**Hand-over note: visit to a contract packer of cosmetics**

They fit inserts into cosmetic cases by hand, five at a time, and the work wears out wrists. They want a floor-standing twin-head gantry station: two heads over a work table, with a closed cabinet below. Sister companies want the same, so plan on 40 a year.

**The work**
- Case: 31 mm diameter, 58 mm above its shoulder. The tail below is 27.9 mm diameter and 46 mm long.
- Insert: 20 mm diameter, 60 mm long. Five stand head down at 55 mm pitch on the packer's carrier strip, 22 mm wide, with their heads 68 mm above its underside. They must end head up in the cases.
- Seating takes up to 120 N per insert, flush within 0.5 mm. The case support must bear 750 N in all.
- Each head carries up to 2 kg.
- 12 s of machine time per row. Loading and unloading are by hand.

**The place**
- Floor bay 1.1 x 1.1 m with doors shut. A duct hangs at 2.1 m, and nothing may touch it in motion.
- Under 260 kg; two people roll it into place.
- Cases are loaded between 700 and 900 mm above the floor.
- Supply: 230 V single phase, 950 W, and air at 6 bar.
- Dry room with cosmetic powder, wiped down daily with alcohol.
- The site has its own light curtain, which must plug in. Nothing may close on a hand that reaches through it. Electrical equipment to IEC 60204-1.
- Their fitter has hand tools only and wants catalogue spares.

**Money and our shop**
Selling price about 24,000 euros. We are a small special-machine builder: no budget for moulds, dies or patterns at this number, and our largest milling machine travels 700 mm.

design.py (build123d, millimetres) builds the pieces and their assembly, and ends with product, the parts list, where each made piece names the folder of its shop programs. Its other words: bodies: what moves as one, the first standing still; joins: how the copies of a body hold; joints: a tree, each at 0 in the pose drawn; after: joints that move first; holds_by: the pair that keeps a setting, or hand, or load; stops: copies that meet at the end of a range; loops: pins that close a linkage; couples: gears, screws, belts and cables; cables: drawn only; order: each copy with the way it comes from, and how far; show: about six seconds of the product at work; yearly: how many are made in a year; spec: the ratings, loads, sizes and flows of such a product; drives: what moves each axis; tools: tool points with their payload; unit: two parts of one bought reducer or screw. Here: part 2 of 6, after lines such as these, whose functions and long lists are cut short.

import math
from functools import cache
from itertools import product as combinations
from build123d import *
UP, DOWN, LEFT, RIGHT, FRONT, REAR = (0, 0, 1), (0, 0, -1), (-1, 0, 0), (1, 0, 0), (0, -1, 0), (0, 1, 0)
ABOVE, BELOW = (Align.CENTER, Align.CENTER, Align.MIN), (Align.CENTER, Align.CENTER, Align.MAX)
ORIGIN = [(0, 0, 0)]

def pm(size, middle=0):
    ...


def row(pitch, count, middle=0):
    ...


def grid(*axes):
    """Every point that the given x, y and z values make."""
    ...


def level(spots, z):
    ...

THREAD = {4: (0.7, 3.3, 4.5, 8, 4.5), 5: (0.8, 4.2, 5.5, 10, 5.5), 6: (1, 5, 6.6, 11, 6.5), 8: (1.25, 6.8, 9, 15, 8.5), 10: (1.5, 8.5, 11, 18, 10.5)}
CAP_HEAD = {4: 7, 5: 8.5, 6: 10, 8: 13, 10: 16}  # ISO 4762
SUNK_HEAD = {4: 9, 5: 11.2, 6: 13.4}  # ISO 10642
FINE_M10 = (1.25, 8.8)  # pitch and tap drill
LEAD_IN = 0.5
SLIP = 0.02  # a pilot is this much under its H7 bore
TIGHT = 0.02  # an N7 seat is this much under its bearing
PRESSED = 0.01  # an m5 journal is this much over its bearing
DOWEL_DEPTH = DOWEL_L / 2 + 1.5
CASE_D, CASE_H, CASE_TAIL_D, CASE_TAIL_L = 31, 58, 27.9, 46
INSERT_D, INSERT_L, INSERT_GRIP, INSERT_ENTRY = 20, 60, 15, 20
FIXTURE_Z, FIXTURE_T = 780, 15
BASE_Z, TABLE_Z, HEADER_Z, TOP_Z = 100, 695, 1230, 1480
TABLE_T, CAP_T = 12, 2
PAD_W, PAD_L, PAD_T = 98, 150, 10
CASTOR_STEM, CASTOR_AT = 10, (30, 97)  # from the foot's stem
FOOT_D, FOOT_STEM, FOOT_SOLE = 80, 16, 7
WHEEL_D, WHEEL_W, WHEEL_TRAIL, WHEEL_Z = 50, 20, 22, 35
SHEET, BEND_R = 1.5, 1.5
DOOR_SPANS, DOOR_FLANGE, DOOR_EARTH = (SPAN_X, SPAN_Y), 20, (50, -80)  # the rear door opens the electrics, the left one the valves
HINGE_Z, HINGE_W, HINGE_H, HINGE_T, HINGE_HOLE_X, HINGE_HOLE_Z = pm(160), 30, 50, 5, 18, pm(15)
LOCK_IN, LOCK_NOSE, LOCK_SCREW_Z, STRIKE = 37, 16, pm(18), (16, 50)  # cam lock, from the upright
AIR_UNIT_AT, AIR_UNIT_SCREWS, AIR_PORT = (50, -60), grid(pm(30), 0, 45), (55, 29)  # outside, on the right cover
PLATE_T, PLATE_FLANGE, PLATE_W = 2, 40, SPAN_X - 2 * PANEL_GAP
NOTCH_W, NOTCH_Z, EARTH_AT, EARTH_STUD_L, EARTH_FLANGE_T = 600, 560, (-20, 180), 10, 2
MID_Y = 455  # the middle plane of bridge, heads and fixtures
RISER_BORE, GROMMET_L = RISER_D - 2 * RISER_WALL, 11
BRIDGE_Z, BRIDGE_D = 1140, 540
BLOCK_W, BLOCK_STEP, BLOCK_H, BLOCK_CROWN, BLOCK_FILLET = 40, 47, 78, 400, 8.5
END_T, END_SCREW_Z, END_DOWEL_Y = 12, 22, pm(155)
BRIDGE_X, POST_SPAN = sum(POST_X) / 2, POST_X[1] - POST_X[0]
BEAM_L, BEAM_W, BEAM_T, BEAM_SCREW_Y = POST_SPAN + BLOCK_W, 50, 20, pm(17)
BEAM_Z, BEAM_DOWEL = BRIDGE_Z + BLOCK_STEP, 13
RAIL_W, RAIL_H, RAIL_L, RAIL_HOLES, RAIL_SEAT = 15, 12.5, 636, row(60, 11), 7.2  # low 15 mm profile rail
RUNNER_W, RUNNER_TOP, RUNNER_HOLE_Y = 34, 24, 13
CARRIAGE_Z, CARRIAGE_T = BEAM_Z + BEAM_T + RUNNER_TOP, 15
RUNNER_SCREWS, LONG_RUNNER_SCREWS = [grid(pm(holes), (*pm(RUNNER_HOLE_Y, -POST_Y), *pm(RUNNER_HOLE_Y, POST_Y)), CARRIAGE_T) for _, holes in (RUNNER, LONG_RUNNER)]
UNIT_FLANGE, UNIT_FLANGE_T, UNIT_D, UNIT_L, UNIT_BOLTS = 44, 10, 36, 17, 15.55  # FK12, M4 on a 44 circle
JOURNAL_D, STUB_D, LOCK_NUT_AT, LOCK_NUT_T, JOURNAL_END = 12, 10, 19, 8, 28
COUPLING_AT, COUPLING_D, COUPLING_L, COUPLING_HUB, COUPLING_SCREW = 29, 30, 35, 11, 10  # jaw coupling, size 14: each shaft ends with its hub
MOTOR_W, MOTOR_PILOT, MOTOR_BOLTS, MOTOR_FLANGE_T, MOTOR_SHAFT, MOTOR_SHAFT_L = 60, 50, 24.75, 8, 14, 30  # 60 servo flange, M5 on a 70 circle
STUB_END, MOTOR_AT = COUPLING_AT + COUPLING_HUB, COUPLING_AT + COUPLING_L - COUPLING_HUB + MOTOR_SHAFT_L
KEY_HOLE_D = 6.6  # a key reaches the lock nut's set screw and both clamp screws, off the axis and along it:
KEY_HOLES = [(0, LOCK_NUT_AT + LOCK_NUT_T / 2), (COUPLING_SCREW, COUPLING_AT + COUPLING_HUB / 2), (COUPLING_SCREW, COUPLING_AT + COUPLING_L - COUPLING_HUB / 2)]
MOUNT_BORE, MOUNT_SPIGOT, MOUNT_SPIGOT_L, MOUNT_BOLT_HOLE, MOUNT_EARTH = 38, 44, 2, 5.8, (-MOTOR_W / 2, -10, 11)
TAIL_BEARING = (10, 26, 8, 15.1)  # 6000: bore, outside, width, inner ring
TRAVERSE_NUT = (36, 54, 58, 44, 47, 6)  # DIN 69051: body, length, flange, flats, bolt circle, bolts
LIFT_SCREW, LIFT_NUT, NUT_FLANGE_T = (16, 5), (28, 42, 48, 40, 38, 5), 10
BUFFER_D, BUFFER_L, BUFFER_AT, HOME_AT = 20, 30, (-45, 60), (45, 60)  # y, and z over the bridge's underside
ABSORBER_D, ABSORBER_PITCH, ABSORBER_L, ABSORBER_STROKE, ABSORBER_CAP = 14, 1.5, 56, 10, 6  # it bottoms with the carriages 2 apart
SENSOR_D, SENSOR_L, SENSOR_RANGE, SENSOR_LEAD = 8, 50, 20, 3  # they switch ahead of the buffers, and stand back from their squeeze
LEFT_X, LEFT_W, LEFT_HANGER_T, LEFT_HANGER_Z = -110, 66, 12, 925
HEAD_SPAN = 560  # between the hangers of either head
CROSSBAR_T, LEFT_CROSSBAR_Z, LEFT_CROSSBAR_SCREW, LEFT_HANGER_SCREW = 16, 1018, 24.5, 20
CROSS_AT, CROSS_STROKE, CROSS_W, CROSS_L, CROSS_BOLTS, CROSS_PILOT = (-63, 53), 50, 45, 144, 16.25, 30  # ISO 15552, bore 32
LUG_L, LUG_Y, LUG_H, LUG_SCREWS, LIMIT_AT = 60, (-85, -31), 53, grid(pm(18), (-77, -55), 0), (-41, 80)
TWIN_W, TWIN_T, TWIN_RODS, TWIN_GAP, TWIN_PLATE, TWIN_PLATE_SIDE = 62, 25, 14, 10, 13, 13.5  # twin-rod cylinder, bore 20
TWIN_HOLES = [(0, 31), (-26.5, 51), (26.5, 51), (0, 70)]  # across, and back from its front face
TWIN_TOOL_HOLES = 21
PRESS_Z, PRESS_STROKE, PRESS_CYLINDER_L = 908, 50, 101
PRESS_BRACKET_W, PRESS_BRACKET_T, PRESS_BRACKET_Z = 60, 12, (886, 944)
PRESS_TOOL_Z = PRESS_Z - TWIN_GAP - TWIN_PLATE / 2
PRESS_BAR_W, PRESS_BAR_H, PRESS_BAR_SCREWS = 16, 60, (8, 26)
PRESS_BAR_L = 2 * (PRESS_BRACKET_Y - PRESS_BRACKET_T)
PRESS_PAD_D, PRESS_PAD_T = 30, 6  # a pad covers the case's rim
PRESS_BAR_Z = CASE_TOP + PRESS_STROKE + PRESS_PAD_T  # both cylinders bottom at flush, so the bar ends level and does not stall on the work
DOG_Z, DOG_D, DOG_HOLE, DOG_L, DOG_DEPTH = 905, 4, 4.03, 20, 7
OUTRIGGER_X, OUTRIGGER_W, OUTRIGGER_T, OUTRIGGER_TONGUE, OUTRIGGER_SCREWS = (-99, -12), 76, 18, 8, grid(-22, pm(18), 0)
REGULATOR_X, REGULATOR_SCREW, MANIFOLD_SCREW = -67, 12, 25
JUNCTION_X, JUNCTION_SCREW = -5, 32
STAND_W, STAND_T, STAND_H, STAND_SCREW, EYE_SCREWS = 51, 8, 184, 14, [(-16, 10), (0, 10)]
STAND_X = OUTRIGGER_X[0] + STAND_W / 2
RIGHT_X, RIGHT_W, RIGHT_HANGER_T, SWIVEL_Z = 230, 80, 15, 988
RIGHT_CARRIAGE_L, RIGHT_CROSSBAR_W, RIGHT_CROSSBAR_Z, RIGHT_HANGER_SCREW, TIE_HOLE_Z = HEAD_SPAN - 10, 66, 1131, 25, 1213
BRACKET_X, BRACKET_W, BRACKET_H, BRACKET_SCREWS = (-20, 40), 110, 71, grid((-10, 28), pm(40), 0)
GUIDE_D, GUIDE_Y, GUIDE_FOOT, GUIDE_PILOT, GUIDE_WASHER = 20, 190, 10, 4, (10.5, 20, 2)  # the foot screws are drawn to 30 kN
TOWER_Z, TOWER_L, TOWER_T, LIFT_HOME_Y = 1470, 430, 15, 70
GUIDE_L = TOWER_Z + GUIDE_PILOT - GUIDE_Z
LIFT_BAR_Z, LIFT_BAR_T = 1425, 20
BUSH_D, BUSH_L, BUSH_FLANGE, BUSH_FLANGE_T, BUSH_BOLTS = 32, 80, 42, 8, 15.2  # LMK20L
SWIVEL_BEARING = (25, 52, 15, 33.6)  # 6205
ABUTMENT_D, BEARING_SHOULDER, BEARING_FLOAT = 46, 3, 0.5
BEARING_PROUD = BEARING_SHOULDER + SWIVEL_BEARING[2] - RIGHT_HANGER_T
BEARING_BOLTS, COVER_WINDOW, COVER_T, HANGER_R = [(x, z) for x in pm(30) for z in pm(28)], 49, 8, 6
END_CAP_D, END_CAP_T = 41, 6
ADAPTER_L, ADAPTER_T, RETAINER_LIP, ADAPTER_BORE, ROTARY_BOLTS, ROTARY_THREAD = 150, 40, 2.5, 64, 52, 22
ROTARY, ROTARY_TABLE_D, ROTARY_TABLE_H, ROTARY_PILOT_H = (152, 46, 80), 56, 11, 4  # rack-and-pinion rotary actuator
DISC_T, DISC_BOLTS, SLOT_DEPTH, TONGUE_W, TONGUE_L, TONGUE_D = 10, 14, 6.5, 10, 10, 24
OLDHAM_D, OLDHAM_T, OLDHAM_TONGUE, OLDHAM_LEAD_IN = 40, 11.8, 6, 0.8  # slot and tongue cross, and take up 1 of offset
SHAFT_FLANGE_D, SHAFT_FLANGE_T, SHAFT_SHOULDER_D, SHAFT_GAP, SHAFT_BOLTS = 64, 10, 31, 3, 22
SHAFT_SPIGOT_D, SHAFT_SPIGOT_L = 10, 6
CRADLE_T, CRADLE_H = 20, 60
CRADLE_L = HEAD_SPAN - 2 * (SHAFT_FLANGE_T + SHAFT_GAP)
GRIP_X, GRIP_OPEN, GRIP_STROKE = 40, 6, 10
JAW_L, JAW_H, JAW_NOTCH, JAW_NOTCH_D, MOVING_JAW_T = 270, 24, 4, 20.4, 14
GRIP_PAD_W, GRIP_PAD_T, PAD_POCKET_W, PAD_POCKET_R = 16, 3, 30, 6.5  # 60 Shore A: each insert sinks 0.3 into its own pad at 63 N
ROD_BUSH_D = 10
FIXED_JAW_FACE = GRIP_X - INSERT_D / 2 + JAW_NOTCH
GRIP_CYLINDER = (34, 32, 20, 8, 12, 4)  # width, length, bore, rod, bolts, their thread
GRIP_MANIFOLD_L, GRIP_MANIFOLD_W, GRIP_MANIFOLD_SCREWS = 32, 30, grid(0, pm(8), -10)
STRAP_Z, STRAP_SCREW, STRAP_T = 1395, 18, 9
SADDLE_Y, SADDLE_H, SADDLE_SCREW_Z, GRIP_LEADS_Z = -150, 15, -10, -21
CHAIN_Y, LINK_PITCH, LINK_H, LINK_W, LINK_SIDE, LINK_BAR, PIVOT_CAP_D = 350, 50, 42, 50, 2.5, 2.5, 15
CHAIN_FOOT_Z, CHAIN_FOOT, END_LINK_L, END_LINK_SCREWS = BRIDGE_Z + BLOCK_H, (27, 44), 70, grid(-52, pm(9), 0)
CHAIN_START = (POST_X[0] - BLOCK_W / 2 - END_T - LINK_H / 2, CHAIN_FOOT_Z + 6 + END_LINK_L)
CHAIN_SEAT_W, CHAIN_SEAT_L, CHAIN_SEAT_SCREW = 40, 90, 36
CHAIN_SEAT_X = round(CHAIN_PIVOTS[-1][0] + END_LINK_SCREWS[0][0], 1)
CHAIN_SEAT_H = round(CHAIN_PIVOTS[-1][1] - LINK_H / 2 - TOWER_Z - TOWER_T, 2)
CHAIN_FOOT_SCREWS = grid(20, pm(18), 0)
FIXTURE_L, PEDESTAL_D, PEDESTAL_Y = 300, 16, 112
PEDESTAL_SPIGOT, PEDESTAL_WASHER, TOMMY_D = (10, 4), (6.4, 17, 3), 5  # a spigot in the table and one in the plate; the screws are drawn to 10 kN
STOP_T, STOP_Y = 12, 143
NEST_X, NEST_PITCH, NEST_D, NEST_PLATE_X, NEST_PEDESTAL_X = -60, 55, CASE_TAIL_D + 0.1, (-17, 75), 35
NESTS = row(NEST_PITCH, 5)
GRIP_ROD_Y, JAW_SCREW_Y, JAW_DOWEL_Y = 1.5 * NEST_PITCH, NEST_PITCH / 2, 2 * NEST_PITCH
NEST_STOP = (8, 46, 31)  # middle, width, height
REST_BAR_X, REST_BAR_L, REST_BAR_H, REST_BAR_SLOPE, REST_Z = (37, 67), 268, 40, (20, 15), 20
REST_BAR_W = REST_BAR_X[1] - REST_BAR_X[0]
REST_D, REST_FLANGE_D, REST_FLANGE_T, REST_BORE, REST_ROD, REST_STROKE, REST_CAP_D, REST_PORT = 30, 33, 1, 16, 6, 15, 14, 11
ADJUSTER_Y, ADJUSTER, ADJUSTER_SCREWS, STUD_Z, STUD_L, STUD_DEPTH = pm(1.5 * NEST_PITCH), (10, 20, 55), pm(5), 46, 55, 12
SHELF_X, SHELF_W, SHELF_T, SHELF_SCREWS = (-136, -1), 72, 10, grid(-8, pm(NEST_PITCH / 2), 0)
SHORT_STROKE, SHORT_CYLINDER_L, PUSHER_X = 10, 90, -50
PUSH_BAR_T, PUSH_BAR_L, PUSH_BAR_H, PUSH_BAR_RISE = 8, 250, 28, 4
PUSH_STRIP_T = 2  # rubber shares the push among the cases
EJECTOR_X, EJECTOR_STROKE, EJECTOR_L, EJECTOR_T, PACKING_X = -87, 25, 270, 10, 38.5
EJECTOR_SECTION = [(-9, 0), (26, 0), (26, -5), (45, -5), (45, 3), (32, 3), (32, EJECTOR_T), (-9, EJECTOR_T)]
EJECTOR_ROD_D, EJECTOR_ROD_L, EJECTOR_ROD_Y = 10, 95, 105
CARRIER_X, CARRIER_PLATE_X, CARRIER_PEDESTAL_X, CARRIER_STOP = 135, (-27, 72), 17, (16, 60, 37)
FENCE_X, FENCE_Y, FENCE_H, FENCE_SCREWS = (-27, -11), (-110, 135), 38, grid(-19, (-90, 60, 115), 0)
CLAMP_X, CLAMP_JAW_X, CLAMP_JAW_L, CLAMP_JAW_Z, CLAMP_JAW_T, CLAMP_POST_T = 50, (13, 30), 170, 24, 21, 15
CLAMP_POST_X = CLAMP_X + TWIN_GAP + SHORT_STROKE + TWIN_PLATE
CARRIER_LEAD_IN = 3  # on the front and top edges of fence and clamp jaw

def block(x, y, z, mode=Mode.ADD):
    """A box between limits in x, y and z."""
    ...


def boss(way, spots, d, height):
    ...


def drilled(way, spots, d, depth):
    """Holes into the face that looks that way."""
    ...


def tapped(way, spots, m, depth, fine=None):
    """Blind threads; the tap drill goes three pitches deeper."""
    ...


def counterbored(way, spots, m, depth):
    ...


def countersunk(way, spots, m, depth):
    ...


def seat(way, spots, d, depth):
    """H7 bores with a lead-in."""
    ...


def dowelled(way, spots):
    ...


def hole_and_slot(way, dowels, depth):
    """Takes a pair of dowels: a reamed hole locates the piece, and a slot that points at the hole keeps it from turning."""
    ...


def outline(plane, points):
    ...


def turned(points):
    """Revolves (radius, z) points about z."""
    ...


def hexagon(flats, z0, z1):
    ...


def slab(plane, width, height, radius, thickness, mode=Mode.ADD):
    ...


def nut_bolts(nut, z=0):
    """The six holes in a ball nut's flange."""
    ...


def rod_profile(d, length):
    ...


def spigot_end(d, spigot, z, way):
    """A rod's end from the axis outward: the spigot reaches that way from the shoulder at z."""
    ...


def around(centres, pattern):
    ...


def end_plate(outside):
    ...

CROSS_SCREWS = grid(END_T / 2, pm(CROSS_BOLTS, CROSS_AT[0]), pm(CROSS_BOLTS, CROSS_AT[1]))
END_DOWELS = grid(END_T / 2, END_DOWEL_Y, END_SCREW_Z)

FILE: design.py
def make_left_end_plate():
    with BuildPart() as part:
        end_plate(LEFT)
        seat(LEFT, grid(-END_T / 2, 0, BLOCK_STEP), MOUNT_SPIGOT, MOUNT_SPIGOT_L + 0.5)
        drilled(LEFT, grid(-END_T / 2, 0, BLOCK_STEP), MOUNT_BORE, END_T)
        drilled(LEFT, grid(-END_T / 2, pm(MOTOR_BOLTS), pm(MOTOR_BOLTS, BLOCK_STEP)), 5, END_T)
        seat(LEFT, grid(-END_T / 2, *CROSS_AT), CROSS_PILOT, END_T)
        counterbored(RIGHT, CROSS_SCREWS, 6, END_T)
        hole_and_slot(RIGHT, END_DOWELS, END_T)  # dowels centre the motor on the screw
    return part.part


def make_right_end_plate():
    with BuildPart() as part:
        end_plate(RIGHT)
        drilled(RIGHT, grid(END_T / 2, *HOME_AT), THREAD[8][2], END_T)  # the home switch's lead
    return part.part


BEAM_SCREWS, BEAM_DOWELS = grid(pm(POST_SPAN / 2), BEAM_SCREW_Y, BEAM_T), grid(pm(POST_SPAN / 2 - BEAM_DOWEL), 0, 0)


def make_beam():
    with BuildPart() as part:
        Box(BEAM_L, BEAM_W, BEAM_T, align=ABOVE)
        counterbored(UP, BEAM_SCREWS, 6, BEAM_T)
        tapped(UP, grid(RAIL_HOLES, 0, BEAM_T), 4, 11)
        dowelled(DOWN, BEAM_DOWELS)
    return part.part


TRAVERSE_MOUNT_L, LIFT_MOUNT_L = MOTOR_AT - BLOCK_W - END_T, MOTOR_AT - TOWER_T


def motor_mount(length):
    slab(Plane.XY, MOTOR_W, MOTOR_W, 3, length)
    boss(DOWN, ORIGIN, MOUNT_SPIGOT - SLIP, MOUNT_SPIGOT_L)
    seat(UP, grid(0, 0, length), MOTOR_PILOT, 3.5)
    drilled(UP, grid(0, 0, length), MOUNT_BORE, length + MOUNT_SPIGOT_L)
    drilled(UP, grid(pm(MOTOR_BOLTS), pm(MOTOR_BOLTS), length), MOUNT_BOLT_HOLE, length)
    foot = MOTOR_AT - length
    drilled(REAR, [(off, MOTOR_W / 2, along - foot) for off, along in KEY_HOLES if along > foot], KEY_HOLE_D, MOTOR_W / 2)
    tapped(LEFT, [MOUNT_EARTH], 4, 8.5)


def make_traverse_mount():
    with BuildPart() as part:
        motor_mount(TRAVERSE_MOUNT_L)
    return part.part


def make_lift_mount():
    with BuildPart() as part:
        motor_mount(LIFT_MOUNT_L)
    return part.part


def make_chain_foot():
    with BuildPart() as part:
        block((0, CHAIN_FOOT[0]), pm(LINK_W / 2), (0, CHAIN_FOOT[1]))
        counterbored(UP, level(CHAIN_FOOT_SCREWS, CHAIN_FOOT[1]), 5, CHAIN_FOOT[1])
        tapped(LEFT, [(0, y, CHAIN_START[1] + x - CHAIN_FOOT_Z) for x, y, _ in END_LINK_SCREWS], 5, 12)
    return part.part


# ---------------------------------------------------------------- left head

LEFT_HANGER_Y = (HEAD_SPAN + LEFT_HANGER_T) / 2
LEFT_HANGER_SCREWS = grid(pm(LEFT_HANGER_SCREW), pm(LEFT_HANGER_Y), CARRIAGE_T)


def make_left_carriage():
    with BuildPart() as part:
        Box(LEFT_W, HEAD_SPAN + 2 * LEFT_HANGER_T, CARRIAGE_T, align=ABOVE)
        counterbored(UP, RUNNER_SCREWS, 4, CARRIAGE_T)
        counterbored(UP, LEFT_HANGER_SCREWS + level(LUG_SCREWS, CARRIAGE_T), 5, CARRIAGE_T)
    return part.part


def make_cylinder_lug():
    drop = BRIDGE_Z - CARRIAGE_Z
    with BuildPart() as part:
        block(pm(LUG_L / 2), LUG_Y, (-LUG_H, 0))
        tapped(UP, LUG_SCREWS, 5, 13)
        tapped(LEFT, grid(-LUG_L / 2, CROSS_AT[0], CROSS_AT[1] + drop), 10, 18, FINE_M10)
        drilled(RIGHT, grid(LUG_L / 2, BUFFER_AT[0], BUFFER_AT[1] + drop), ABSORBER_D, LUG_L)
        drilled(LEFT, grid(-LUG_L / 2, BUFFER_AT[0], BUFFER_AT[1] + drop), ABSORBER_D + 1, LUG_L - 20)
        drilled(RIGHT, grid(LUG_L / 2, LIMIT_AT[0], LIMIT_AT[1] + drop), SENSOR_D, LUG_L)
        drilled(LEFT, grid(-LUG_L / 2, LIMIT_AT[0], LIMIT_AT[1] + drop), THREAD[8][2], LUG_L - 15)
    return part.part


def make_left_hanger():
    with BuildPart() as part:
        block(pm(LEFT_W / 2), pm(LEFT_HANGER_T / 2), (LEFT_HANGER_Z - CARRIAGE_Z, 0))
        tapped(UP, grid(pm(LEFT_HANGER_SCREW), 0, 0), 5, 13)
        counterbored(FRONT, grid(pm(LEFT_CROSSBAR_SCREW), -LEFT_HANGER_T / 2, LEFT_CROSSBAR_Z - CARRIAGE_Z), 5, LEFT_HANGER_T)
        drilled(FRONT, [(x, -LEFT_HANGER_T / 2, PRESS_Z + back - CARRIAGE_Z) for x, back in TWIN_HOLES], 4, LEFT_HANGER_T)
        dowelled(REAR, grid(0, LEFT_HANGER_T / 2, LEFT_CROSSBAR_Z - CARRIAGE_Z))
    return part.part


def make_left_crossbar():
    with BuildPart() as part:
        Box(LEFT_W, HEAD_SPAN, CROSSBAR_T)
        for way in (FRONT, REAR):
            tapped(way, grid(pm(LEFT_CROSSBAR_SCREW), way[1] * HEAD_SPAN / 2, 0), 5, 16)
            dowelled(way, grid(0, way[1] * HEAD_SPAN / 2, 0))
        drilled(DOWN, level(OUTRIGGER_SCREWS, -CROSSBAR_T / 2), 5, CROSSBAR_T)
        counterbored(DOWN, grid(JUNCTION_X, pm(JUNCTION_SCREW), -CROSSBAR_T / 2), 4, CROSSBAR_T)
    return part.part


def make_press_bracket():
    low = PRESS_BRACKET_Z[0]
    with BuildPart() as part:
        block(pm(PRESS_BRACKET_W / 2), (0, PRESS_BRACKET_T), (0, PRESS_BRACKET_Z[1] - low))
        drilled(FRONT, grid(pm(TWIN_TOOL_HOLES), 0, PRESS_TOOL_Z - low), THREAD[4][2], PRESS_BRACKET_T)
        counterbored(FRONT, grid(0, 0, [PRESS_BAR_Z + z - low for z in PRESS_BAR_SCREWS]), 5, PRESS_BRACKET_T)
        drilled(RIGHT, grid(PRESS_BRACKET_W / 2, PRESS_BRACKET_T / 2, DOG_Z - low), DOG_HOLE, DOG_DEPTH + 1)
    return part.part


def make_press_bar():
    with BuildPart() as part:
        Box(PRESS_BAR_W, PRESS_BAR_L, PRESS_BAR_H, align=ABOVE)
        for way in (FRONT, REAR):
            tapped(way, grid(0, way[1] * PRESS_BAR_L / 2, PRESS_BAR_SCREWS), 5, 16)
        tapped(DOWN, grid(0, NESTS, 0), 4, 12)
    return part.part


def make_press_pad():
    with BuildPart() as part:
        turned(rod_profile(PRESS_PAD_D, PRESS_PAD_T))
        countersunk(UP, grid(0, 0, PRESS_PAD_T), 4, PRESS_PAD_T)
    return part.part


def make_outrigger():
    with BuildPart() as part:
        block(OUTRIGGER_X, pm(OUTRIGGER_W / 2), (0, OUTRIGGER_T))
        block((-LEFT_W / 2, OUTRIGGER_X[1]), pm(OUTRIGGER_W / 2), (OUTRIGGER_TONGUE, OUTRIGGER_T), Mode.SUBTRACT)
        drilled(DOWN, OUTRIGGER_SCREWS, THREAD[5][2], OUTRIGGER_TONGUE)
        counterbored(DOWN, grid(REGULATOR_X, pm(REGULATOR_SCREW), 0), 4, OUTRIGGER_T)
        counterbored(UP, grid(pm(MANIFOLD_SCREW, REGULATOR_X), 0, OUTRIGGER_T), 4, OUTRIGGER_T)
        tapped(REAR, grid(pm(STAND_SCREW, STAND_X), OUTRIGGER_W / 2, OUTRIGGER_T / 2), 5, 10)
    return part.part


def make_sensor_stand():
    with BuildPart() as part:
        block(pm(STAND_W / 2), (0, STAND_T), (0, STAND_H))
        drilled(FRONT, grid(pm(STAND_SCREW), 0, STAND_H - OUTRIGGER_T / 2), THREAD[5][2], STAND_T)
        counterbored(FRONT, [(x, 0, z) for x, z in EYE_SCREWS], 4, STAND_T)
    return part.part


# ---------------------------------------------------------------- right head

GUIDES = grid(0, pm(GUIDE_Y), 0)


def make_right_carriage():
    with BuildPart() as part:
        Box(RIGHT_W, RIGHT_CARRIAGE_L, CARRIAGE_T, align=ABOVE)
        counterbored(UP, LONG_RUNNER_SCREWS, 4, CARRIAGE_T)
        counterbored(UP, level(BRACKET_SCREWS, CARRIAGE_T), 6, CARRIAGE_T)
        seat(UP, level(GUIDES, CARRIAGE_T), GUIDE_D, GUIDE_FOOT)
        drilled(UP, level(GUIDES, CARRIAGE_T), THREAD[10][2], CARRIAGE_T)
        seat(UP, grid(0, 0, CARRIAGE_T), TAIL_BEARING[1], 10.5)
        drilled(UP, grid(0, 0, CARRIAGE_T), 16.5, CARRIAGE_T)
    return part.part


def make_nut_bracket():
    axis = BEAM_Z - CARRIAGE_Z
    with BuildPart() as part:
        block(BRACKET_X, pm(BRACKET_W / 2), (-BRACKET_H, 0))
        seat(LEFT, grid(BRACKET_X[0], 0, axis), TRAVERSE_NUT[0], BRACKET_X[1] - BRACKET_X[0])
        tapped(LEFT, [(BRACKET_X[0], y, axis + z) for y, z, _ in nut_bolts(TRAVERSE_NUT)], TRAVERSE_NUT[5], 12)
        tapped(UP, BRACKET_SCREWS, 6, 14)
    return part.part


def make_guide_rod():
    with BuildPart() as part:
        turned(rod_profile(GUIDE_D, GUIDE_L))  # h6 shafting
        tapped(UP, grid(0, 0, GUIDE_L), 8, 17)
        tapped(DOWN, ORIGIN, 10, 26)
    return part.part


CHAIN_SEAT_SCREWS = grid(CHAIN_SEAT_X - RIGHT_X, pm(CHAIN_SEAT_SCREW, CHAIN_Y - MID_Y), TOWER_T)


def make_tower_plate():
    with BuildPart() as part:
        slab(Plane.XY, RIGHT_W, TOWER_L, HANGER_R, TOWER_T)
        seat(DOWN, GUIDES, GUIDE_D, GUIDE_PILOT)
        drilled(DOWN, GUIDES, THREAD[8][2], TOWER_T)
        seat(DOWN, ORIGIN, UNIT_D, TOWER_T)
        tapped(DOWN, grid(pm(UNIT_BOLTS), pm(UNIT_BOLTS), 0), 4, 8)
        seat(UP, grid(0, 0, TOWER_T), MOUNT_SPIGOT, MOUNT_SPIGOT_L + 0.5)
        drilled(UP, grid(pm(MOTOR_BOLTS), pm(MOTOR_BOLTS), TOWER_T) + CHAIN_SEAT_SCREWS, 5, TOWER_T)
        drilled(UP, grid(0, LIFT_HOME_Y, TOWER_T), SENSOR_D, TOWER_T)
    return part.part


def make_chain_seat():
    with BuildPart() as part:
        Box(CHAIN_SEAT_W, CHAIN_SEAT_L, CHAIN_SEAT_H, align=ABOVE)
        counterbored(UP, grid(0, pm(CHAIN_SEAT_SCREW), CHAIN_SEAT_H), 5, CHAIN_SEAT_H)
        tapped(UP, [(0, y, CHAIN_SEAT_H) for _, y, _ in END_LINK_SCREWS], 5, 12)
    return part.part


BUSH_SCREWS = around(GUIDES, grid(pm(BUSH_BOLTS), pm(BUSH_BOLTS)))


def make_lift_bar():
    with BuildPart() as part:
        Box(RIGHT_W, HEAD_SPAN, LIFT_BAR_T, align=ABOVE)
        seat(UP, level(GUIDES, LIFT_BAR_T), BUSH_D, LIFT_BAR_T)
        drilled(UP, level(BUSH_SCREWS, LIFT_BAR_T), 5, LIFT_BAR_T)
        drilled(DOWN, ORIGIN, LIFT_SCREW[0] + 3, LIFT_BAR_T)
        drilled(DOWN, nut_bolts(LIFT_NUT), LIFT_NUT[5], LIFT_BAR_T)  # the nut is run up to its bearing before these are tightened
        for way in (FRONT, REAR):
            tapped(way, grid(pm(RIGHT_HANGER_SCREW), way[1] * HEAD_SPAN / 2, LIFT_BAR_T / 2), 6, 19)
            dowelled(way, grid(0, way[1] * HEAD_SPAN / 2, LIFT_BAR_T / 2))
    return part.part


BAR_HEIGHTS = (RIGHT_CROSSBAR_Z - SWIVEL_Z, LIFT_BAR_Z + LIFT_BAR_T / 2 - SWIVEL_Z)
RIGHT_HANGER_SCREWS = grid(pm(RIGHT_HANGER_SCREW), -RIGHT_HANGER_T, BAR_HEIGHTS)


def make_right_hanger():
    with BuildPart() as part:
        block(pm(RIGHT_W / 2), (-RIGHT_HANGER_T, 0), (-RIGHT_W / 2, LIFT_BAR_Z + LIFT_BAR_T - SWIVEL_Z))
        fillet(part.edges().filter_by(Axis.Y).group_by(Axis.Z)[0], HANGER_R)
        seat(FRONT, grid(0, -RIGHT_HANGER_T, 0), SWIVEL_BEARING[1] - TIGHT, RIGHT_HANGER_T - BEARING_SHOULDER)
        drilled(FRONT, grid(0, -RIGHT_HANGER_T, 0), ABUTMENT_D, RIGHT_HANGER_T)
        drilled(FRONT, [(x, -RIGHT_HANGER_T, z) for x, z in BEARING_BOLTS], 5, RIGHT_HANGER_T)
        counterbored(FRONT, RIGHT_HANGER_SCREWS, 6, RIGHT_HANGER_T)
        dowelled(REAR, grid(0, 0, BAR_HEIGHTS))
        drilled(FRONT, grid(0, -RIGHT_HANGER_T, TIE_HOLE_Z - SWIVEL_Z), 4, RIGHT_HANGER_T)  # spare, for a cable tie mount
        drilled(FRONT, grid(pm(STRAP_SCREW), -RIGHT_HANGER_T, STRAP_Z - SWIVEL_Z), 4, RIGHT_HANGER_T)
    return part.part


def make_right_crossbar():
    with BuildPart() as part:
        Box(RIGHT_CROSSBAR_W, HEAD_SPAN, CROSSBAR_T)
        for way in (FRONT, REAR):
            tapped(way, grid(pm(RIGHT_HANGER_SCREW), way[1] * HEAD_SPAN / 2, 0), 6, 19)
            dowelled(way, grid(0, way[1] * HEAD_SPAN / 2, 0))
    return part.part


def make_bearing_cover():
    with BuildPart() as part:
        slab(Plane.XY, RIGHT_W, RIGHT_W, HANGER_R, COVER_T)
        seat(DOWN, ORIGIN, SWIVEL_BEARING[1], BEARING_PROUD)
        drilled(DOWN, ORIGIN, ABUTMENT_D, COVER_T)
        drilled(UP, grid(0, 0, COVER_T), COVER_WINDOW, COVER_T - BEARING_PROUD - RETAINER_LIP)
        counterbored(UP, level(BEARING_BOLTS, COVER_T), 5, COVER_T)
    return part.part


def make_rotary_adapter():
    side, tip = RIGHT_W / 2, ADAPTER_L / 2
    with BuildPart() as part:
        with BuildSketch() as plan:
            Polygon((-tip, 0), (-side, -side), (side, -side), (tip, 0), (side, side), (-side, side), align=None)
            fillet(plan.vertices(), 3)
        extrude(amount=ADAPTER_T)
        seat(DOWN, ORIGIN, SWIVEL_BEARING[1], BEARING_PROUD)
        drilled(DOWN, ORIGIN, ABUTMENT_D, ADAPTER_T)
        seat(UP, grid(0, 0, ADAPTER_T), ADAPTER_BORE, ADAPTER_T - BEARING_PROUD - RETAINER_LIP)  # centres the actuator's boss
        counterbored(UP, level(BEARING_BOLTS, ADAPTER_T), 5, ADAPTER_T)
        drilled(UP, grid(pm(ROTARY_BOLTS), 0, ADAPTER_T), 8, ADAPTER_T)
        drilled(DOWN, grid(pm(ROTARY_BOLTS), 0, 0), THREAD[8][2], ADAPTER_T - ROTARY_THREAD)
    return part.part


SHAFT_SEAT = SHAFT_FLANGE_T + SHAFT_GAP + BEARING_SHOULDER
SHAFT_END, SHAFT_JOURNAL = SHAFT_SEAT + SWIVEL_BEARING[2] - 0.2, SWIVEL_BEARING[0] - SLIP  # g6
TONGUE_END = SHAFT_SEAT + SWIVEL_BEARING[2] + TONGUE_L


def shaft_root(shoulder):
    return [(0, -SHAFT_SPIGOT_L), (SHAFT_SPIGOT_D / 2 - LEAD_IN, -SHAFT_SPIGOT_L), ((SHAFT_SPIGOT_D - SLIP) / 2, LEAD_IN - SHAFT_SPIGOT_L), ((SHAFT_SPIGOT_D - SLIP) / 2, 0),
            (SHAFT_FLANGE_D / 2, 0), (SHAFT_FLANGE_D / 2, SHAFT_FLANGE_T), (SHAFT_SHOULDER_D / 2, SHAFT_FLANGE_T), (SHAFT_SHOULDER_D / 2, shoulder), (SHAFT_JOURNAL / 2, shoulder),
            (SHAFT_JOURNAL / 2, SHAFT_END - LEAD_IN), (SHAFT_JOURNAL / 2 - LEAD_IN, SHAFT_END)]


FRONT_SHAFT_PROFILE = shaft_root(SHAFT_SEAT) + [(0, SHAFT_END)]
REAR_SHAFT_PROFILE = shaft_root(SHAFT_SEAT - BEARING_FLOAT)[:-1] + [(TONGUE_D / 2, SHAFT_END), (TONGUE_D / 2, TONGUE_END - LEAD_IN), (TONGUE_D / 2 - LEAD_IN, TONGUE_END), (0, TONGUE_END)]
SHAFT_SCREWS = grid(0, pm(SHAFT_BOLTS), SHAFT_FLANGE_T)


def make_front_shaft():
    with BuildPart() as part:
        turned(FRONT_SHAFT_PROFILE)
        counterbored(UP, SHAFT_SCREWS, 6, SHAFT_FLANGE_T)
        tapped(UP, grid(0, 0, SHAFT_END), 4, 12)
    return part.part


def make_rear_shaft():
    with BuildPart() as part:
        turned(REAR_SHAFT_PROFILE)
        counterbored(UP, SHAFT_SCREWS, 6, SHAFT_FLANGE_T)
        for side in (-1, 1):
            block((side * (TONGUE_W - 2 * SLIP) / 2, side * TONGUE_D), pm(TONGUE_D), (TONGUE_END - SLOT_DEPTH - 0.5, TONGUE_END), Mode.SUBTRACT)
    return part.part


END_CAP_PROFILE = [(0, 0), (SHAFT_SHOULDER_D / 2, 0), (SHAFT_SHOULDER_D / 2, 1), (END_CAP_D / 2, 1), (END_CAP_D / 2, END_CAP_T - 1), (END_CAP_D / 2 - 1, END_CAP_T), (0, END_CAP_T)]


def make_end_cap():
    with BuildPart() as part:
        turned(END_CAP_PROFILE)
        countersunk(UP, grid(0, 0, END_CAP_T), 4, END_CAP_T)
    return part.part


DISC_SCREWS = grid(pm(DISC_BOLTS), pm(DISC_BOLTS), DISC_T)


def make_drive_disc():
    with BuildPart() as part:
        Cylinder(ROTARY_TABLE_D / 2, DISC_T, align=ABOVE)
        block(pm(TONGUE_W / 2), pm(ROTARY_TABLE_D), (DISC_T - SLOT_DEPTH, DISC_T), Mode.SUBTRACT)
        counterbored(UP, DISC_SCREWS, 5, DISC_T)
    return part.part


def make_oldham_disc():
    top = OLDHAM_T + OLDHAM_TONGUE
    with BuildPart() as part:
        Cylinder(OLDHAM_D / 2, top, align=ABOVE)
        block(pm(TONGUE_W / 2), pm(OLDHAM_D), (0, SLOT_DEPTH), Mode.SUBTRACT)
        for side in (-1, 1):
            block(pm(OLDHAM_D), (side * (TONGUE_W - 2 * SLIP) / 2, side * OLDHAM_D), (OLDHAM_T, top), Mode.SUBTRACT)
        straight = part.edges().filter_by(GeomType.LINE).group_by(Axis.Z)
        chamfer(straight[0] + straight[-1], OLDHAM_LEAD_IN)
    return part.part


JAW_DOWELS = grid(CRADLE_T / 2, pm(JAW_DOWEL_Y), 0)
GRIP_SCREWS = [(CRADLE_T / 2, y + side, side) for y in pm(GRIP_ROD_Y) for side in pm(GRIP_CYLINDER[4])]


def make_swivel_beam():
    with BuildPart() as part:
        Box(CRADLE_T, CRADLE_L, CRADLE_H)
        for way in (FRONT, REAR):
            seat(way, grid(0, way[1] * CRADLE_L / 2, 0), SHAFT_SPIGOT_D, SHAFT_SPIGOT_L + 2)
            tapped(way, grid(0, way[1] * CRADLE_L / 2, pm(SHAFT_BOLTS)), 6, 15)
        seat(RIGHT, grid(CRADLE_T / 2, pm(GRIP_ROD_Y), 0), ROD_BUSH_D, CRADLE_T)
        dowelled(RIGHT, JAW_DOWELS)
        counterbored(RIGHT, GRIP_SCREWS, 4, CRADLE_T)
        drilled(RIGHT, grid(CRADLE_T / 2, pm(JAW_SCREW_Y), 0), 5, CRADLE_T)
        drilled(RIGHT, [(CRADLE_T / 2, y, z) for _, y, z in GRIP_MANIFOLD_SCREWS + grid(0, SADDLE_Y, SADDLE_SCREW_Z)], 4, CRADLE_T)
    return part.part


def make_fixed_jaw():
    with BuildPart() as part:
        block((CRADLE_T / 2, FIXED_JAW_FACE), pm(JAW_L / 2), pm(JAW_H / 2))
        drilled(UP, grid(GRIP_X + (JAW_NOTCH_D - INSERT_D) / 2, NESTS, JAW_H / 2), JAW_NOTCH_D, JAW_H)
        hole_and_slot(LEFT, JAW_DOWELS, DOWEL_DEPTH)
        counterbored(RIGHT, grid(FIXED_JAW_FACE, pm(JAW_SCREW_Y), 0), 5, FIXED_JAW_FACE)
        drilled(RIGHT, grid(FIXED_JAW_FACE, pm(GRIP_ROD_Y), 0), THREAD[8][2], FIXED_JAW_FACE)
    return part.part


def make_moving_jaw():
    with BuildPart() as part:
        block((0, MOVING_JAW_T), pm(JAW_L / 2), pm(JAW_H / 2))
        with BuildSketch():
            with Locations(*grid(0, NESTS)):
                RectangleRounded(2 * (JAW_NOTCH + GRIP_PAD_T), PAD_POCKET_W, PAD_POCKET_R)
        extrude(amount=JAW_H, both=True, mode=Mode.SUBTRACT)
        counterbored(RIGHT, grid(MOVING_JAW_T, pm(GRIP_ROD_Y), 0), 4, MOVING_JAW_T)
    return part.part


def make_grip_pad():
    with BuildPart() as part:
        slab(Plane.XY, GRIP_PAD_W, JAW_H, 1, GRIP_PAD_T)
    return part.part


# ---------------------------------------------------------------- fixtures

PEDESTAL_L = FIXTURE_Z - TABLE_Z
PEDESTAL_PROFILE = spigot_end(PEDESTAL_D, PEDESTAL_SPIGOT, 0, -1) + spigot_end(PEDESTAL_D, PEDESTAL_SPIGOT, PEDESTAL_L, 1)[::-1]


def make_pedestal():
    with BuildPart() as part:
        turned(PEDESTAL_PROFILE)
        tapped(UP, grid(0, 0, PEDESTAL_L + PEDESTAL_SPIGOT[1]), 6, 18)
        tapped(DOWN, grid(0, 0, -PEDESTAL_SPIGOT[1]), 6, 18)
        drilled(RIGHT, grid(PEDESTAL_D / 2, 0, PEDESTAL_L / 2), TOMMY_D, PEDESTAL_D)  # a bar holds it while its screws are tightened
    return part.part


def stop_screws(stop, y=STOP_Y):
    return grid(pm(stop[1] / 4, stop[0]), y, FIXTURE_T)


def fixture_plate(x, pedestal_x, stop):
    block(x, pm(FIXTURE_L / 2), (0, FIXTURE_T))
    counterbored(UP, grid(pedestal_x, pm(PEDESTAL_Y), FIXTURE_T), 6, FIXTURE_T)
    seat(DOWN, grid(pedestal_x, pm(PEDESTAL_Y), 0), PEDESTAL_SPIGOT[0], PEDESTAL_SPIGOT[1] + 0.5)
    drilled(UP, stop_screws(stop), 4, FIXTURE_T)


def end_stop(stop):
    Box(stop[1], STOP_T, stop[2], align=ABOVE)
    counterbored(UP, grid(pm(stop[1] / 4), 0, stop[2]), 4, stop[2])


ADJUSTER_HOLES = [y + side for y in ADJUSTER_Y for side in ADJUSTER_SCREWS]

def make_nest_plate():
    with BuildPart() as part:
        fixture_plate(NEST_PLATE_X, NEST_PEDESTAL_X, NEST_STOP)
        seat(UP, grid(0, NESTS, FIXTURE_T), NEST_D, FIXTURE_T)
        drilled(UP, level(SHELF_SCREWS, FIXTURE_T), 5, FIXTURE_T)
        tapped(RIGHT, grid(NEST_PLATE_X[1], ADJUSTER_HOLES, FIXTURE_T / 2), 4, 12)
    return part.part


def make_nest_stop():
    with BuildPart() as part:
        end_stop(NEST_STOP)
    return part.part


def make_rest_bar():
    end = REST_BAR_L / 2
    side = [(-end, 0), (end, 0), (end, REST_BAR_H), (REST_BAR_SLOPE[0] - end, REST_BAR_H), (-end, REST_BAR_H - REST_BAR_SLOPE[1])]
    with BuildPart() as part:
        extrude(outline(Plane.YZ, side), REST_BAR_W, dir=LEFT)
        drilled(LEFT, grid(-REST_BAR_W, NESTS, REST_Z), REST_FLANGE_D + 0.5, REST_FLANGE_T)
        seat(LEFT, grid(REST_FLANGE_T - REST_BAR_W, NESTS, REST_Z), REST_D, REST_BAR_W)
        drilled(DOWN, grid(-REST_BAR_W / 2, NESTS, 0), 5, REST_Z)
        tapped(RIGHT, grid(0, ADJUSTER_Y, STUD_Z - FIXTURE_T), 6, STUD_DEPTH + 2)
    return part.part


def make_adjuster_bracket():
    with BuildPart() as part:
        block((0, ADJUSTER[0]), pm(ADJUSTER[1] / 2), (0, ADJUSTER[2]))
        drilled(RIGHT, grid(ADJUSTER[0], ADJUSTER_SCREWS, FIXTURE_T / 2), THREAD[4][2], ADJUSTER[0])
        drilled(RIGHT, grid(ADJUSTER[0], 0, STUD_Z), THREAD[6][2], ADJUSTER[0])
    return part.part


def make_pusher_shelf():
    with BuildPart() as part:
        block(SHELF_X, pm(SHELF_W / 2), (0, SHELF_T))
        drilled(UP, grid(0, 0, SHELF_T), CASE_D + 2, SHELF_T)
        counterbored(UP, level(SHELF_SCREWS, SHELF_T), 5, SHELF_T)
        drilled(UP, [(PUSHER_X - back, y, SHELF_T) for y, back in TWIN_HOLES], 4, SHELF_T)
    return part.part


def make_push_bar():
    with BuildPart() as part:
        block((0, PUSH_BAR_T), pm(PUSH_BAR_L / 2), pm(PUSH_BAR_H / 2, PUSH_BAR_RISE))
        counterbored(RIGHT, grid(PUSH_BAR_T, pm(TWIN_TOOL_HOLES), 0), 4, PUSH_BAR_T)
    return part.part


def make_push_strip():
    with BuildPart() as part:
        slab(Plane.XY, PUSH_BAR_L, PUSH_BAR_H, 1, PUSH_STRIP_T)
        drilled(DOWN, grid(pm(TWIN_TOOL_HOLES), -PUSH_BAR_RISE, 0), THREAD[4][3], PUSH_STRIP_T)
    return part.part


def make_ejector_bar():
    with BuildPart() as part:
        extrude(outline(Plane.XZ, EJECTOR_SECTION), EJECTOR_L / 2, both=True)
        counterbored(UP, grid(0, row(EJECTOR_ROD_Y, 3), EJECTOR_T), 5, EJECTOR_T)
        drilled(UP, grid(PACKING_X, NESTS, EJECTOR_T), THREAD[4][2], 2 * EJECTOR_T)  # spare fixing holes
    return part.part


def make_ejector_rod():
    with BuildPart() as part:
        turned(rod_profile(EJECTOR_ROD_D, EJECTOR_ROD_L))  # h6 shafting
        tapped(UP, grid(0, 0, EJECTOR_ROD_L), 5, 14)
    return part.part


def make_carrier_plate():
    with BuildPart() as part:
        fixture_plate(CARRIER_PLATE_X, CARRIER_PEDESTAL_X, CARRIER_STOP)
        counterbored(DOWN, FENCE_SCREWS, 5, FIXTURE_T)
        drilled(UP, stop_screws(CARRIER_STOP, -STOP_Y), 4, FIXTURE_T)  # the stop's place for loading from the rear
        drilled(DOWN, [(CLAMP_X - back, y, 0) for y, back in TWIN_HOLES], 4, FIXTURE_T)
    return part.part


def make_carrier_stop():
    with BuildPart() as part:
        end_stop(CARRIER_STOP)
    return part.part


def make_fence():
    with BuildPart() as part:
        block(FENCE_X, FENCE_Y, (0, FENCE_H))
        inner = part.faces().sort_by(Axis.X)[-1].edges()
        chamfer([inner.sort_by(Axis.Y)[0], inner.sort_by(Axis.Z)[-1]], CARRIER_LEAD_IN)
        tapped(DOWN, FENCE_SCREWS, 5, 13)
    return part.part


def make_clamp_jaw():
    (face, back), tip, arm = CLAMP_JAW_X, CLAMP_JAW_L / 2, TWIN_W / 2
    with BuildPart() as part:
        with BuildSketch() as plan:
            Polygon((face, -tip), (back, -tip), (back, -arm), (CLAMP_POST_X, -arm), (CLAMP_POST_X, arm), (back, arm), (back, tip), (face, tip), align=None)
            fillet([v for v in plan.vertices() if abs(v.X - back) + abs(abs(v.Y) - arm) < 0.01], 6.5)
            chamfer(plan.vertices().group_by(Axis.Y)[0], CARRIER_LEAD_IN)
        extrude(amount=CLAMP_JAW_T)
        bevel = [(face, CLAMP_JAW_T - CARRIER_LEAD_IN), (face + CARRIER_LEAD_IN, CLAMP_JAW_T), (face, CLAMP_JAW_T)]
        extrude(outline(Plane.XZ, bevel), tip, both=True, mode=Mode.SUBTRACT)
        tapped(RIGHT, grid(CLAMP_POST_X, pm(TWIN_TOOL_HOLES), CLAMP_JAW_T / 2), 4, 12)
    return part.part


CLAMP_POST_SCREWS = grid(CLAMP_POST_T, pm(TWIN_TOOL_HOLES), (-TWIN_T / 2, CLAMP_JAW_Z + CLAMP_JAW_T / 2))


def make_clamp_post():
    with BuildPart() as part:
        block((0, CLAMP_POST_T), pm(TWIN_W / 2), (-TWIN_T + 3, CLAMP_JAW_Z + CLAMP_JAW_T))
        counterbored(RIGHT, CLAMP_POST_SCREWS, 4, CLAMP_POST_T)
    return part.part


# ---------------------------------------------------------------- standard parts


@cache
def make_screw(name):
    kind, size = name.split()
    d, length = map(float, size.lstrip("M").split("x"))
    r, tip = d / 2, min(0.12 * d, 0.6)
    shank = [(0, -length), (r - tip, -length), (r, tip - length)]
    with BuildPart() as part:
        if kind == "ISO4762":
            head = CAP_HEAD[d] / 2
            turned(shank + [(r, 0), (head, 0), (head, 0.9 * d), (0.9 * head, d), (0, d)])
        elif kind == "ISO10642":
            turned(shank + [(r, r - SUNK_HEAD[d] / 2), (SUNK_HEAD[d] / 2, 0), (0, 0)])
        elif kind == "ISO7380":
            turned(shank + [(r, 0), (0.95 * d, 0), (0.95 * d, 0.1 * d), (0.8 * d, 0.3 * d), (0.45 * d, 0.55 * d), (0, 0.55 * d)])
        else:
            turned(shank + [(r, 0), (0, 0)])
        if kind.startswith("ISO"):
            top, key = {"ISO4762": (d, 0.8), "ISO7380": (0.55 * d, 0.6), "ISO10642": (0, 0.62), "ISO4026": (0, 0.5)}[kind]
            with BuildSketch(Plane.XY.offset(top)):
                RegularPolygon(key * r, 6, major_radius=False)
            extrude(amount=-(0.55 if kind == "ISO4762" else 0.4) * d, mode=Mode.SUBTRACT)
    return part.part


def make_nut(d, flats, height):
    with BuildPart() as part:
        hexagon(flats, 0, height)
        drilled(DOWN, ORIGIN, d, height)
    return part.part


def make_ring(bore, outside, width):
    with BuildPart() as part:
        Cylinder(outside / 2, width, align=ABOVE)
        drilled(DOWN, ORIGIN, bore, width)
        chamfer(part.edges().filter_by(GeomType.CIRCLE), 0.4)
    return part.part


def make_pin(d, length):
    with BuildPart() as part:
        turned(rod_profile(d, length))
    return part.part


def make_rivet_nut(m, d, length):
    with BuildPart() as part:
        Cylinder(d / 2, length, align=BELOW)
        drilled(UP, ORIGIN, m, length)
    return part.part


def make_grommet(hole):
    r = hole / 2
    with BuildPart() as part:
        turned([(r - 2, -GROMMET_L), (r - 0.5, -GROMMET_L), (r + 0.15, 1 - GROMMET_L), (r + 0.15, 0), (r + 1.5, 0), (r + 1.5, 1.5), (r - 1, 1.5), (r - 2, 0.5)])
    return part.part


def make_hole_plug(hole, bore=0):
    """Blind, or with a bore that hugs a tube."""
    r = hole / 2
    with BuildPart() as part:
        turned([(bore / 2, -6), (r - 0.3, -6), (r + 0.15, -5), (r + 0.15, 0), (r + 1.5, 0), (r + 1.5, 1.5), (bore / 2, 1.5)])
    return part.part


def leaf_screws(side):
    return grid(side * HINGE_HOLE_X, 0, HINGE_HOLE_Z)


def make_hinge_leaf(side):
    """About its pin. The door's leaf (side 1) has the middle knuckle; the leaves meet when it has swung right round."""
    r, middle = HINGE_T - 0.2, HINGE_H / 4
    knuckles = [pm(middle - 0.05)] if side > 0 else [(-HINGE_H / 2, -middle), (middle, HINGE_H / 2)]
    with BuildPart() as part:
        block((side * (HINGE_T + 0.5), side * HINGE_W), (0, HINGE_T), pm(HINGE_H / 2))
        for low, high in knuckles:
            block((0, side * 2 * HINGE_T), (0, r), (low, high))
            boss(UP, grid(0, 0, low), 2 * r, high - low)
        if side > 0:
            drilled(UP, grid(0, 0, middle), 5.08, 2 * middle)
        else:
            boss(DOWN, grid(0, 0, middle), 5, 2 * middle)
        countersunk(FRONT, leaf_screws(side), 4, HINGE_T)
    return part.part


LOCK_THREADS, LOCK_DEPTH = grid(0, LOCK_SCREW_Z, 0), DOOR_FLANGE + CAP_T - SHEET


def lock_plug(play):
    r = 5 + play
    return [(0, -4), (r, -4), (r, 6 - play), (r + 2, 6 - play), (r + 2, 12 + play), (r, 12 + play), (r, LOCK_DEPTH + 1), (0, LOCK_DEPTH + 1)]


def make_lock_case():
    with BuildPart() as part:
        slab(Plane.XY, 24, 48, 4, LOCK_DEPTH)
        boss(DOWN, ORIGIN, LOCK_NOSE, 4)
        revolve(outline(Plane.XZ, lock_plug(0.04)), Axis.Z, mode=Mode.SUBTRACT)
        drilled(DOWN, LOCK_THREADS, 4, 12)
    return part.part


def make_lock_cam():
    with BuildPart() as part:
        turned(lock_plug(0))
        block((-8, LOCK_IN - 7), pm(8), (LOCK_DEPTH + 0.2, LOCK_DEPTH + 3.2))
        block(pm(0.75), pm(3.5), (-4, 4), Mode.SUBTRACT)  # keyway
    return part.part


def make_guard_socket():
    with BuildPart() as part:
        turned([(0, -12), (8, -12), (8, 0), (7, 0), (7, 14), (5.5, 14), (5.5, 6), (0, 6)])
        hexagon(19, 0, 3.5)
    return part.part


def make_edge_strip():
    with BuildPart() as part:
        block(pm(NOTCH_W / 2 - 1), (-PLATE_T - 1.5, 1.5), (-8, 1.5))
        block(pm(NOTCH_W / 2), (-PLATE_T, 0), (-8, 0), Mode.SUBTRACT)
    return part.part


def make_gland():
    with BuildPart() as part:
        turned([(0, -8), (8, -8), (8, 0), (7.6, 0), (7.6, 5.5), (10.6, 5.5), (10.6, 20), (7.6, 25), (0, 25)])
        hexagon(19, 0, 3.5)
        drilled(UP, grid(0, 0, 25), 8, 33)
    return part.part


def make_air_inlet():
    with BuildPart() as part:
        turned([(0, -14), (8, -14), (8, 0), (7, 0), (7, AIR_PORT[1] + 8), (0, AIR_PORT[1] + 8)])
        hexagon(19, 0, 5)
        boss(RIGHT, grid(0, 0, AIR_PORT[1]), 13, 20)
        drilled(RIGHT, grid(20, 0, AIR_PORT[1]), 8.1, 20)
        drilled(DOWN, grid(0, 0, -14), 8, AIR_PORT[1] + 14)
    return part.part


def make_foot():
    r = FOOT_D / 2
    with BuildPart() as part:
        turned([(0, FOOT_SOLE), (r, FOOT_SOLE), (r, 12), (14, 27), (FOOT_STEM / 2, 27), (FOOT_STEM / 2, BASE_Z + 25), (0, BASE_Z + 25)])
        hexagon(24, 27, 35)
        hexagon(22, 46, 57)
    return part.part


def make_foot_sole():
    with BuildPart() as part:
        turned([(0, 0), (FOOT_D / 2 - 3, 0), (FOOT_D / 2 - 1, FOOT_SOLE), (0, FOOT_SOLE)])
    return part.part


WHEEL_DROP = WHEEL_Z - BASE_Z + PAD_T


def make_castor_fork():
    cheek = [(20, -14), (-20, -14), (-WHEEL_TRAIL - 8, WHEEL_DROP - 7), (-WHEEL_TRAIL + 8, WHEEL_DROP - 7)]
    with BuildPart() as part:
        extrude(outline(Plane.YZ, cheek), WHEEL_W / 2 + 3.5, both=True)
        block(pm(WHEEL_W / 2 + 1), pm(60), (-17, -80), Mode.SUBTRACT)
        boss(DOWN, ORIGIN, 44, 14)
        boss(UP, ORIGIN, CASTOR_STEM, PAD_T - 0.5)
        boss(RIGHT, grid(-WHEEL_W / 2 - 5, -WHEEL_TRAIL, WHEEL_DROP), 8, WHEEL_W + 10)
    return part.part


def make_castor_wheel():
    with BuildPart() as part:
        Cylinder(WHEEL_D / 2, WHEEL_W)
        fillet(part.edges().filter_by(GeomType.CIRCLE), 4)
        Hole(4.05)
    return part.part


def rail_section(play):
    half, waist = RAIL_W / 2 + play, RAIL_W / 2 - 1.5 + play
    right = [(half, 0), (half, 4), (waist, 5.5), (waist, 8), (half, 9.5), (half, RAIL_H + play)]
    return outline(Plane.YZ, right + [(-y, z) for y, z in right[::-1]])


def make_guide_rail():
    with BuildPart() as part:
        extrude(rail_section(0), RAIL_L / 2, both=True)
        drilled(UP, grid(RAIL_HOLES, 0, RAIL_H), THREAD[4][2], RAIL_H)
        drilled(UP, grid(RAIL_HOLES, 0, RAIL_H), 7.5, RAIL_H - RAIL_SEAT)
    return part.part


def runner_threads(runner):
    return grid(pm(runner[1]), pm(RUNNER_HOLE_Y), RUNNER_TOP)


def make_rail_block(runner):
    with BuildPart() as part:
        block(pm(runner[0] / 2 - 8.5), pm(RUNNER_W / 2), (4.5, RUNNER_TOP))
        block(pm(runner[0] / 2), pm(RUNNER_W / 2 - 0.5), (4.5, RUNNER_TOP - 0.5))  # end caps with wipers
        extrude(rail_section(0.04), runner[0], both=True, mode=Mode.SUBTRACT)
        drilled(UP, runner_threads(runner), 4, 7)
    return part.part


def make_ball_screw(screw, tail):
    d, lead = screw
    r, groove, start = d / 2, 0.2 * lead, -UNIT_FLANGE_T - 3
    flutes = [point for k in range(int((tail - 2 * UNIT_FLANGE_T) / lead)) for z in [start - 3 - k * lead]
              for point in ((r, z), (r - groove, z - 0.25 * lead), (r - groove, z - 0.4 * lead), (r, z - 0.65 * lead))]
    with BuildPart() as part:
        turned([(0, STUB_END), (STUB_D / 2, STUB_END), (STUB_D / 2, JOURNAL_END), (JOURNAL_D / 2, JOURNAL_END), (JOURNAL_D / 2, -UNIT_FLANGE_T), (r, -UNIT_FLANGE_T), *flutes,
                (r, 3 - tail), (7, 3 - tail), (7, -tail), ((TAIL_BEARING[0] + PRESSED) / 2, -tail), ((TAIL_BEARING[0] + PRESSED) / 2, -tail - 10), (0, -tail - 10)])
    return part.part


def make_ball_nut(screw, nut, way):
    """The flange lies over z = 0, and the body reaches that way from it."""
    body, length, flange_d, flats, _, bolts = nut
    with BuildPart() as part:
        with BuildSketch():
            Circle(flange_d / 2)
            Rectangle(flange_d, flats, mode=Mode.INTERSECT)
        extrude(amount=NUT_FLANGE_T)
        boss(way, grid(0, 0, NUT_FLANGE_T * (way == DOWN)), body - SLIP, length)
        drilled(UP, grid(0, 0, length), screw[0] + 0.1, 2 * length)
        drilled(UP, nut_bolts(nut, NUT_FLANGE_T), THREAD[bolts][2], NUT_FLANGE_T)
    return part.part


UNIT_SCREWS = grid(pm(UNIT_BOLTS), pm(UNIT_BOLTS), -UNIT_FLANGE_T)


def unit_sleeve(play):
    return [(0, -UNIT_FLANGE_T), (9 + play, -UNIT_FLANGE_T), (9 + play, -4 - play), (11 + play, -4 - play), (11 + play, 12 + play), (9 + play, 12 + play), (9 + play, LOCK_NUT_AT), (0, LOCK_NUT_AT)]


def make_bearing_unit():
    with BuildPart() as part:
        slab(Plane.XY, UNIT_FLANGE, UNIT_FLANGE, 4, -UNIT_FLANGE_T)
        boss(UP, ORIGIN, UNIT_D - SLIP, UNIT_L)
        revolve(outline(Plane.XZ, unit_sleeve(0.04)), Axis.Z, mode=Mode.SUBTRACT)
        drilled(DOWN, UNIT_SCREWS, THREAD[4][2], UNIT_FLANGE_T)
    return part.part


def make_bearing_sleeve():
    with BuildPart() as part:
        turned(unit_sleeve(0))
        Hole(JOURNAL_D / 2)
    return part.part


def make_coupling():
    r, spider = COUPLING_D / 2, (COUPLING_HUB, COUPLING_L - COUPLING_HUB)
    with BuildPart() as part:
        turned([(0, 0), (r, 0), (r, spider[0]), (r - 1, spider[0]), (r - 1, spider[1]), (r, spider[1]), (r, COUPLING_L), (0, COUPLING_L)])
        drilled(DOWN, ORIGIN, STUB_D, COUPLING_HUB + 1.5)  # the spider stands 1.5 off each hub
        drilled(UP, grid(0, 0, COUPLING_L), MOTOR_SHAFT, COUPLING_HUB + 1.5)
    return part.part


def motor_rotor(length, play):
    r = MOTOR_SHAFT / 2 + play
    return [(0, -MOTOR_SHAFT_L), (r, -MOTOR_SHAFT_L), (r, 12 - play), (16 + play, 12 - play), (16 + play, 55 + play), (r, 55 + play), (r, length - 15 + play), (0, length - 15 + play)]


MOTOR_SCREWS = grid(pm(MOTOR_BOLTS), pm(MOTOR_BOLTS), MOTOR_FLANGE_T)


def motor_plugs(length):
    return [(0, -MOTOR_W / 2 - 9, z) for z in (length - 52, length - 20)]
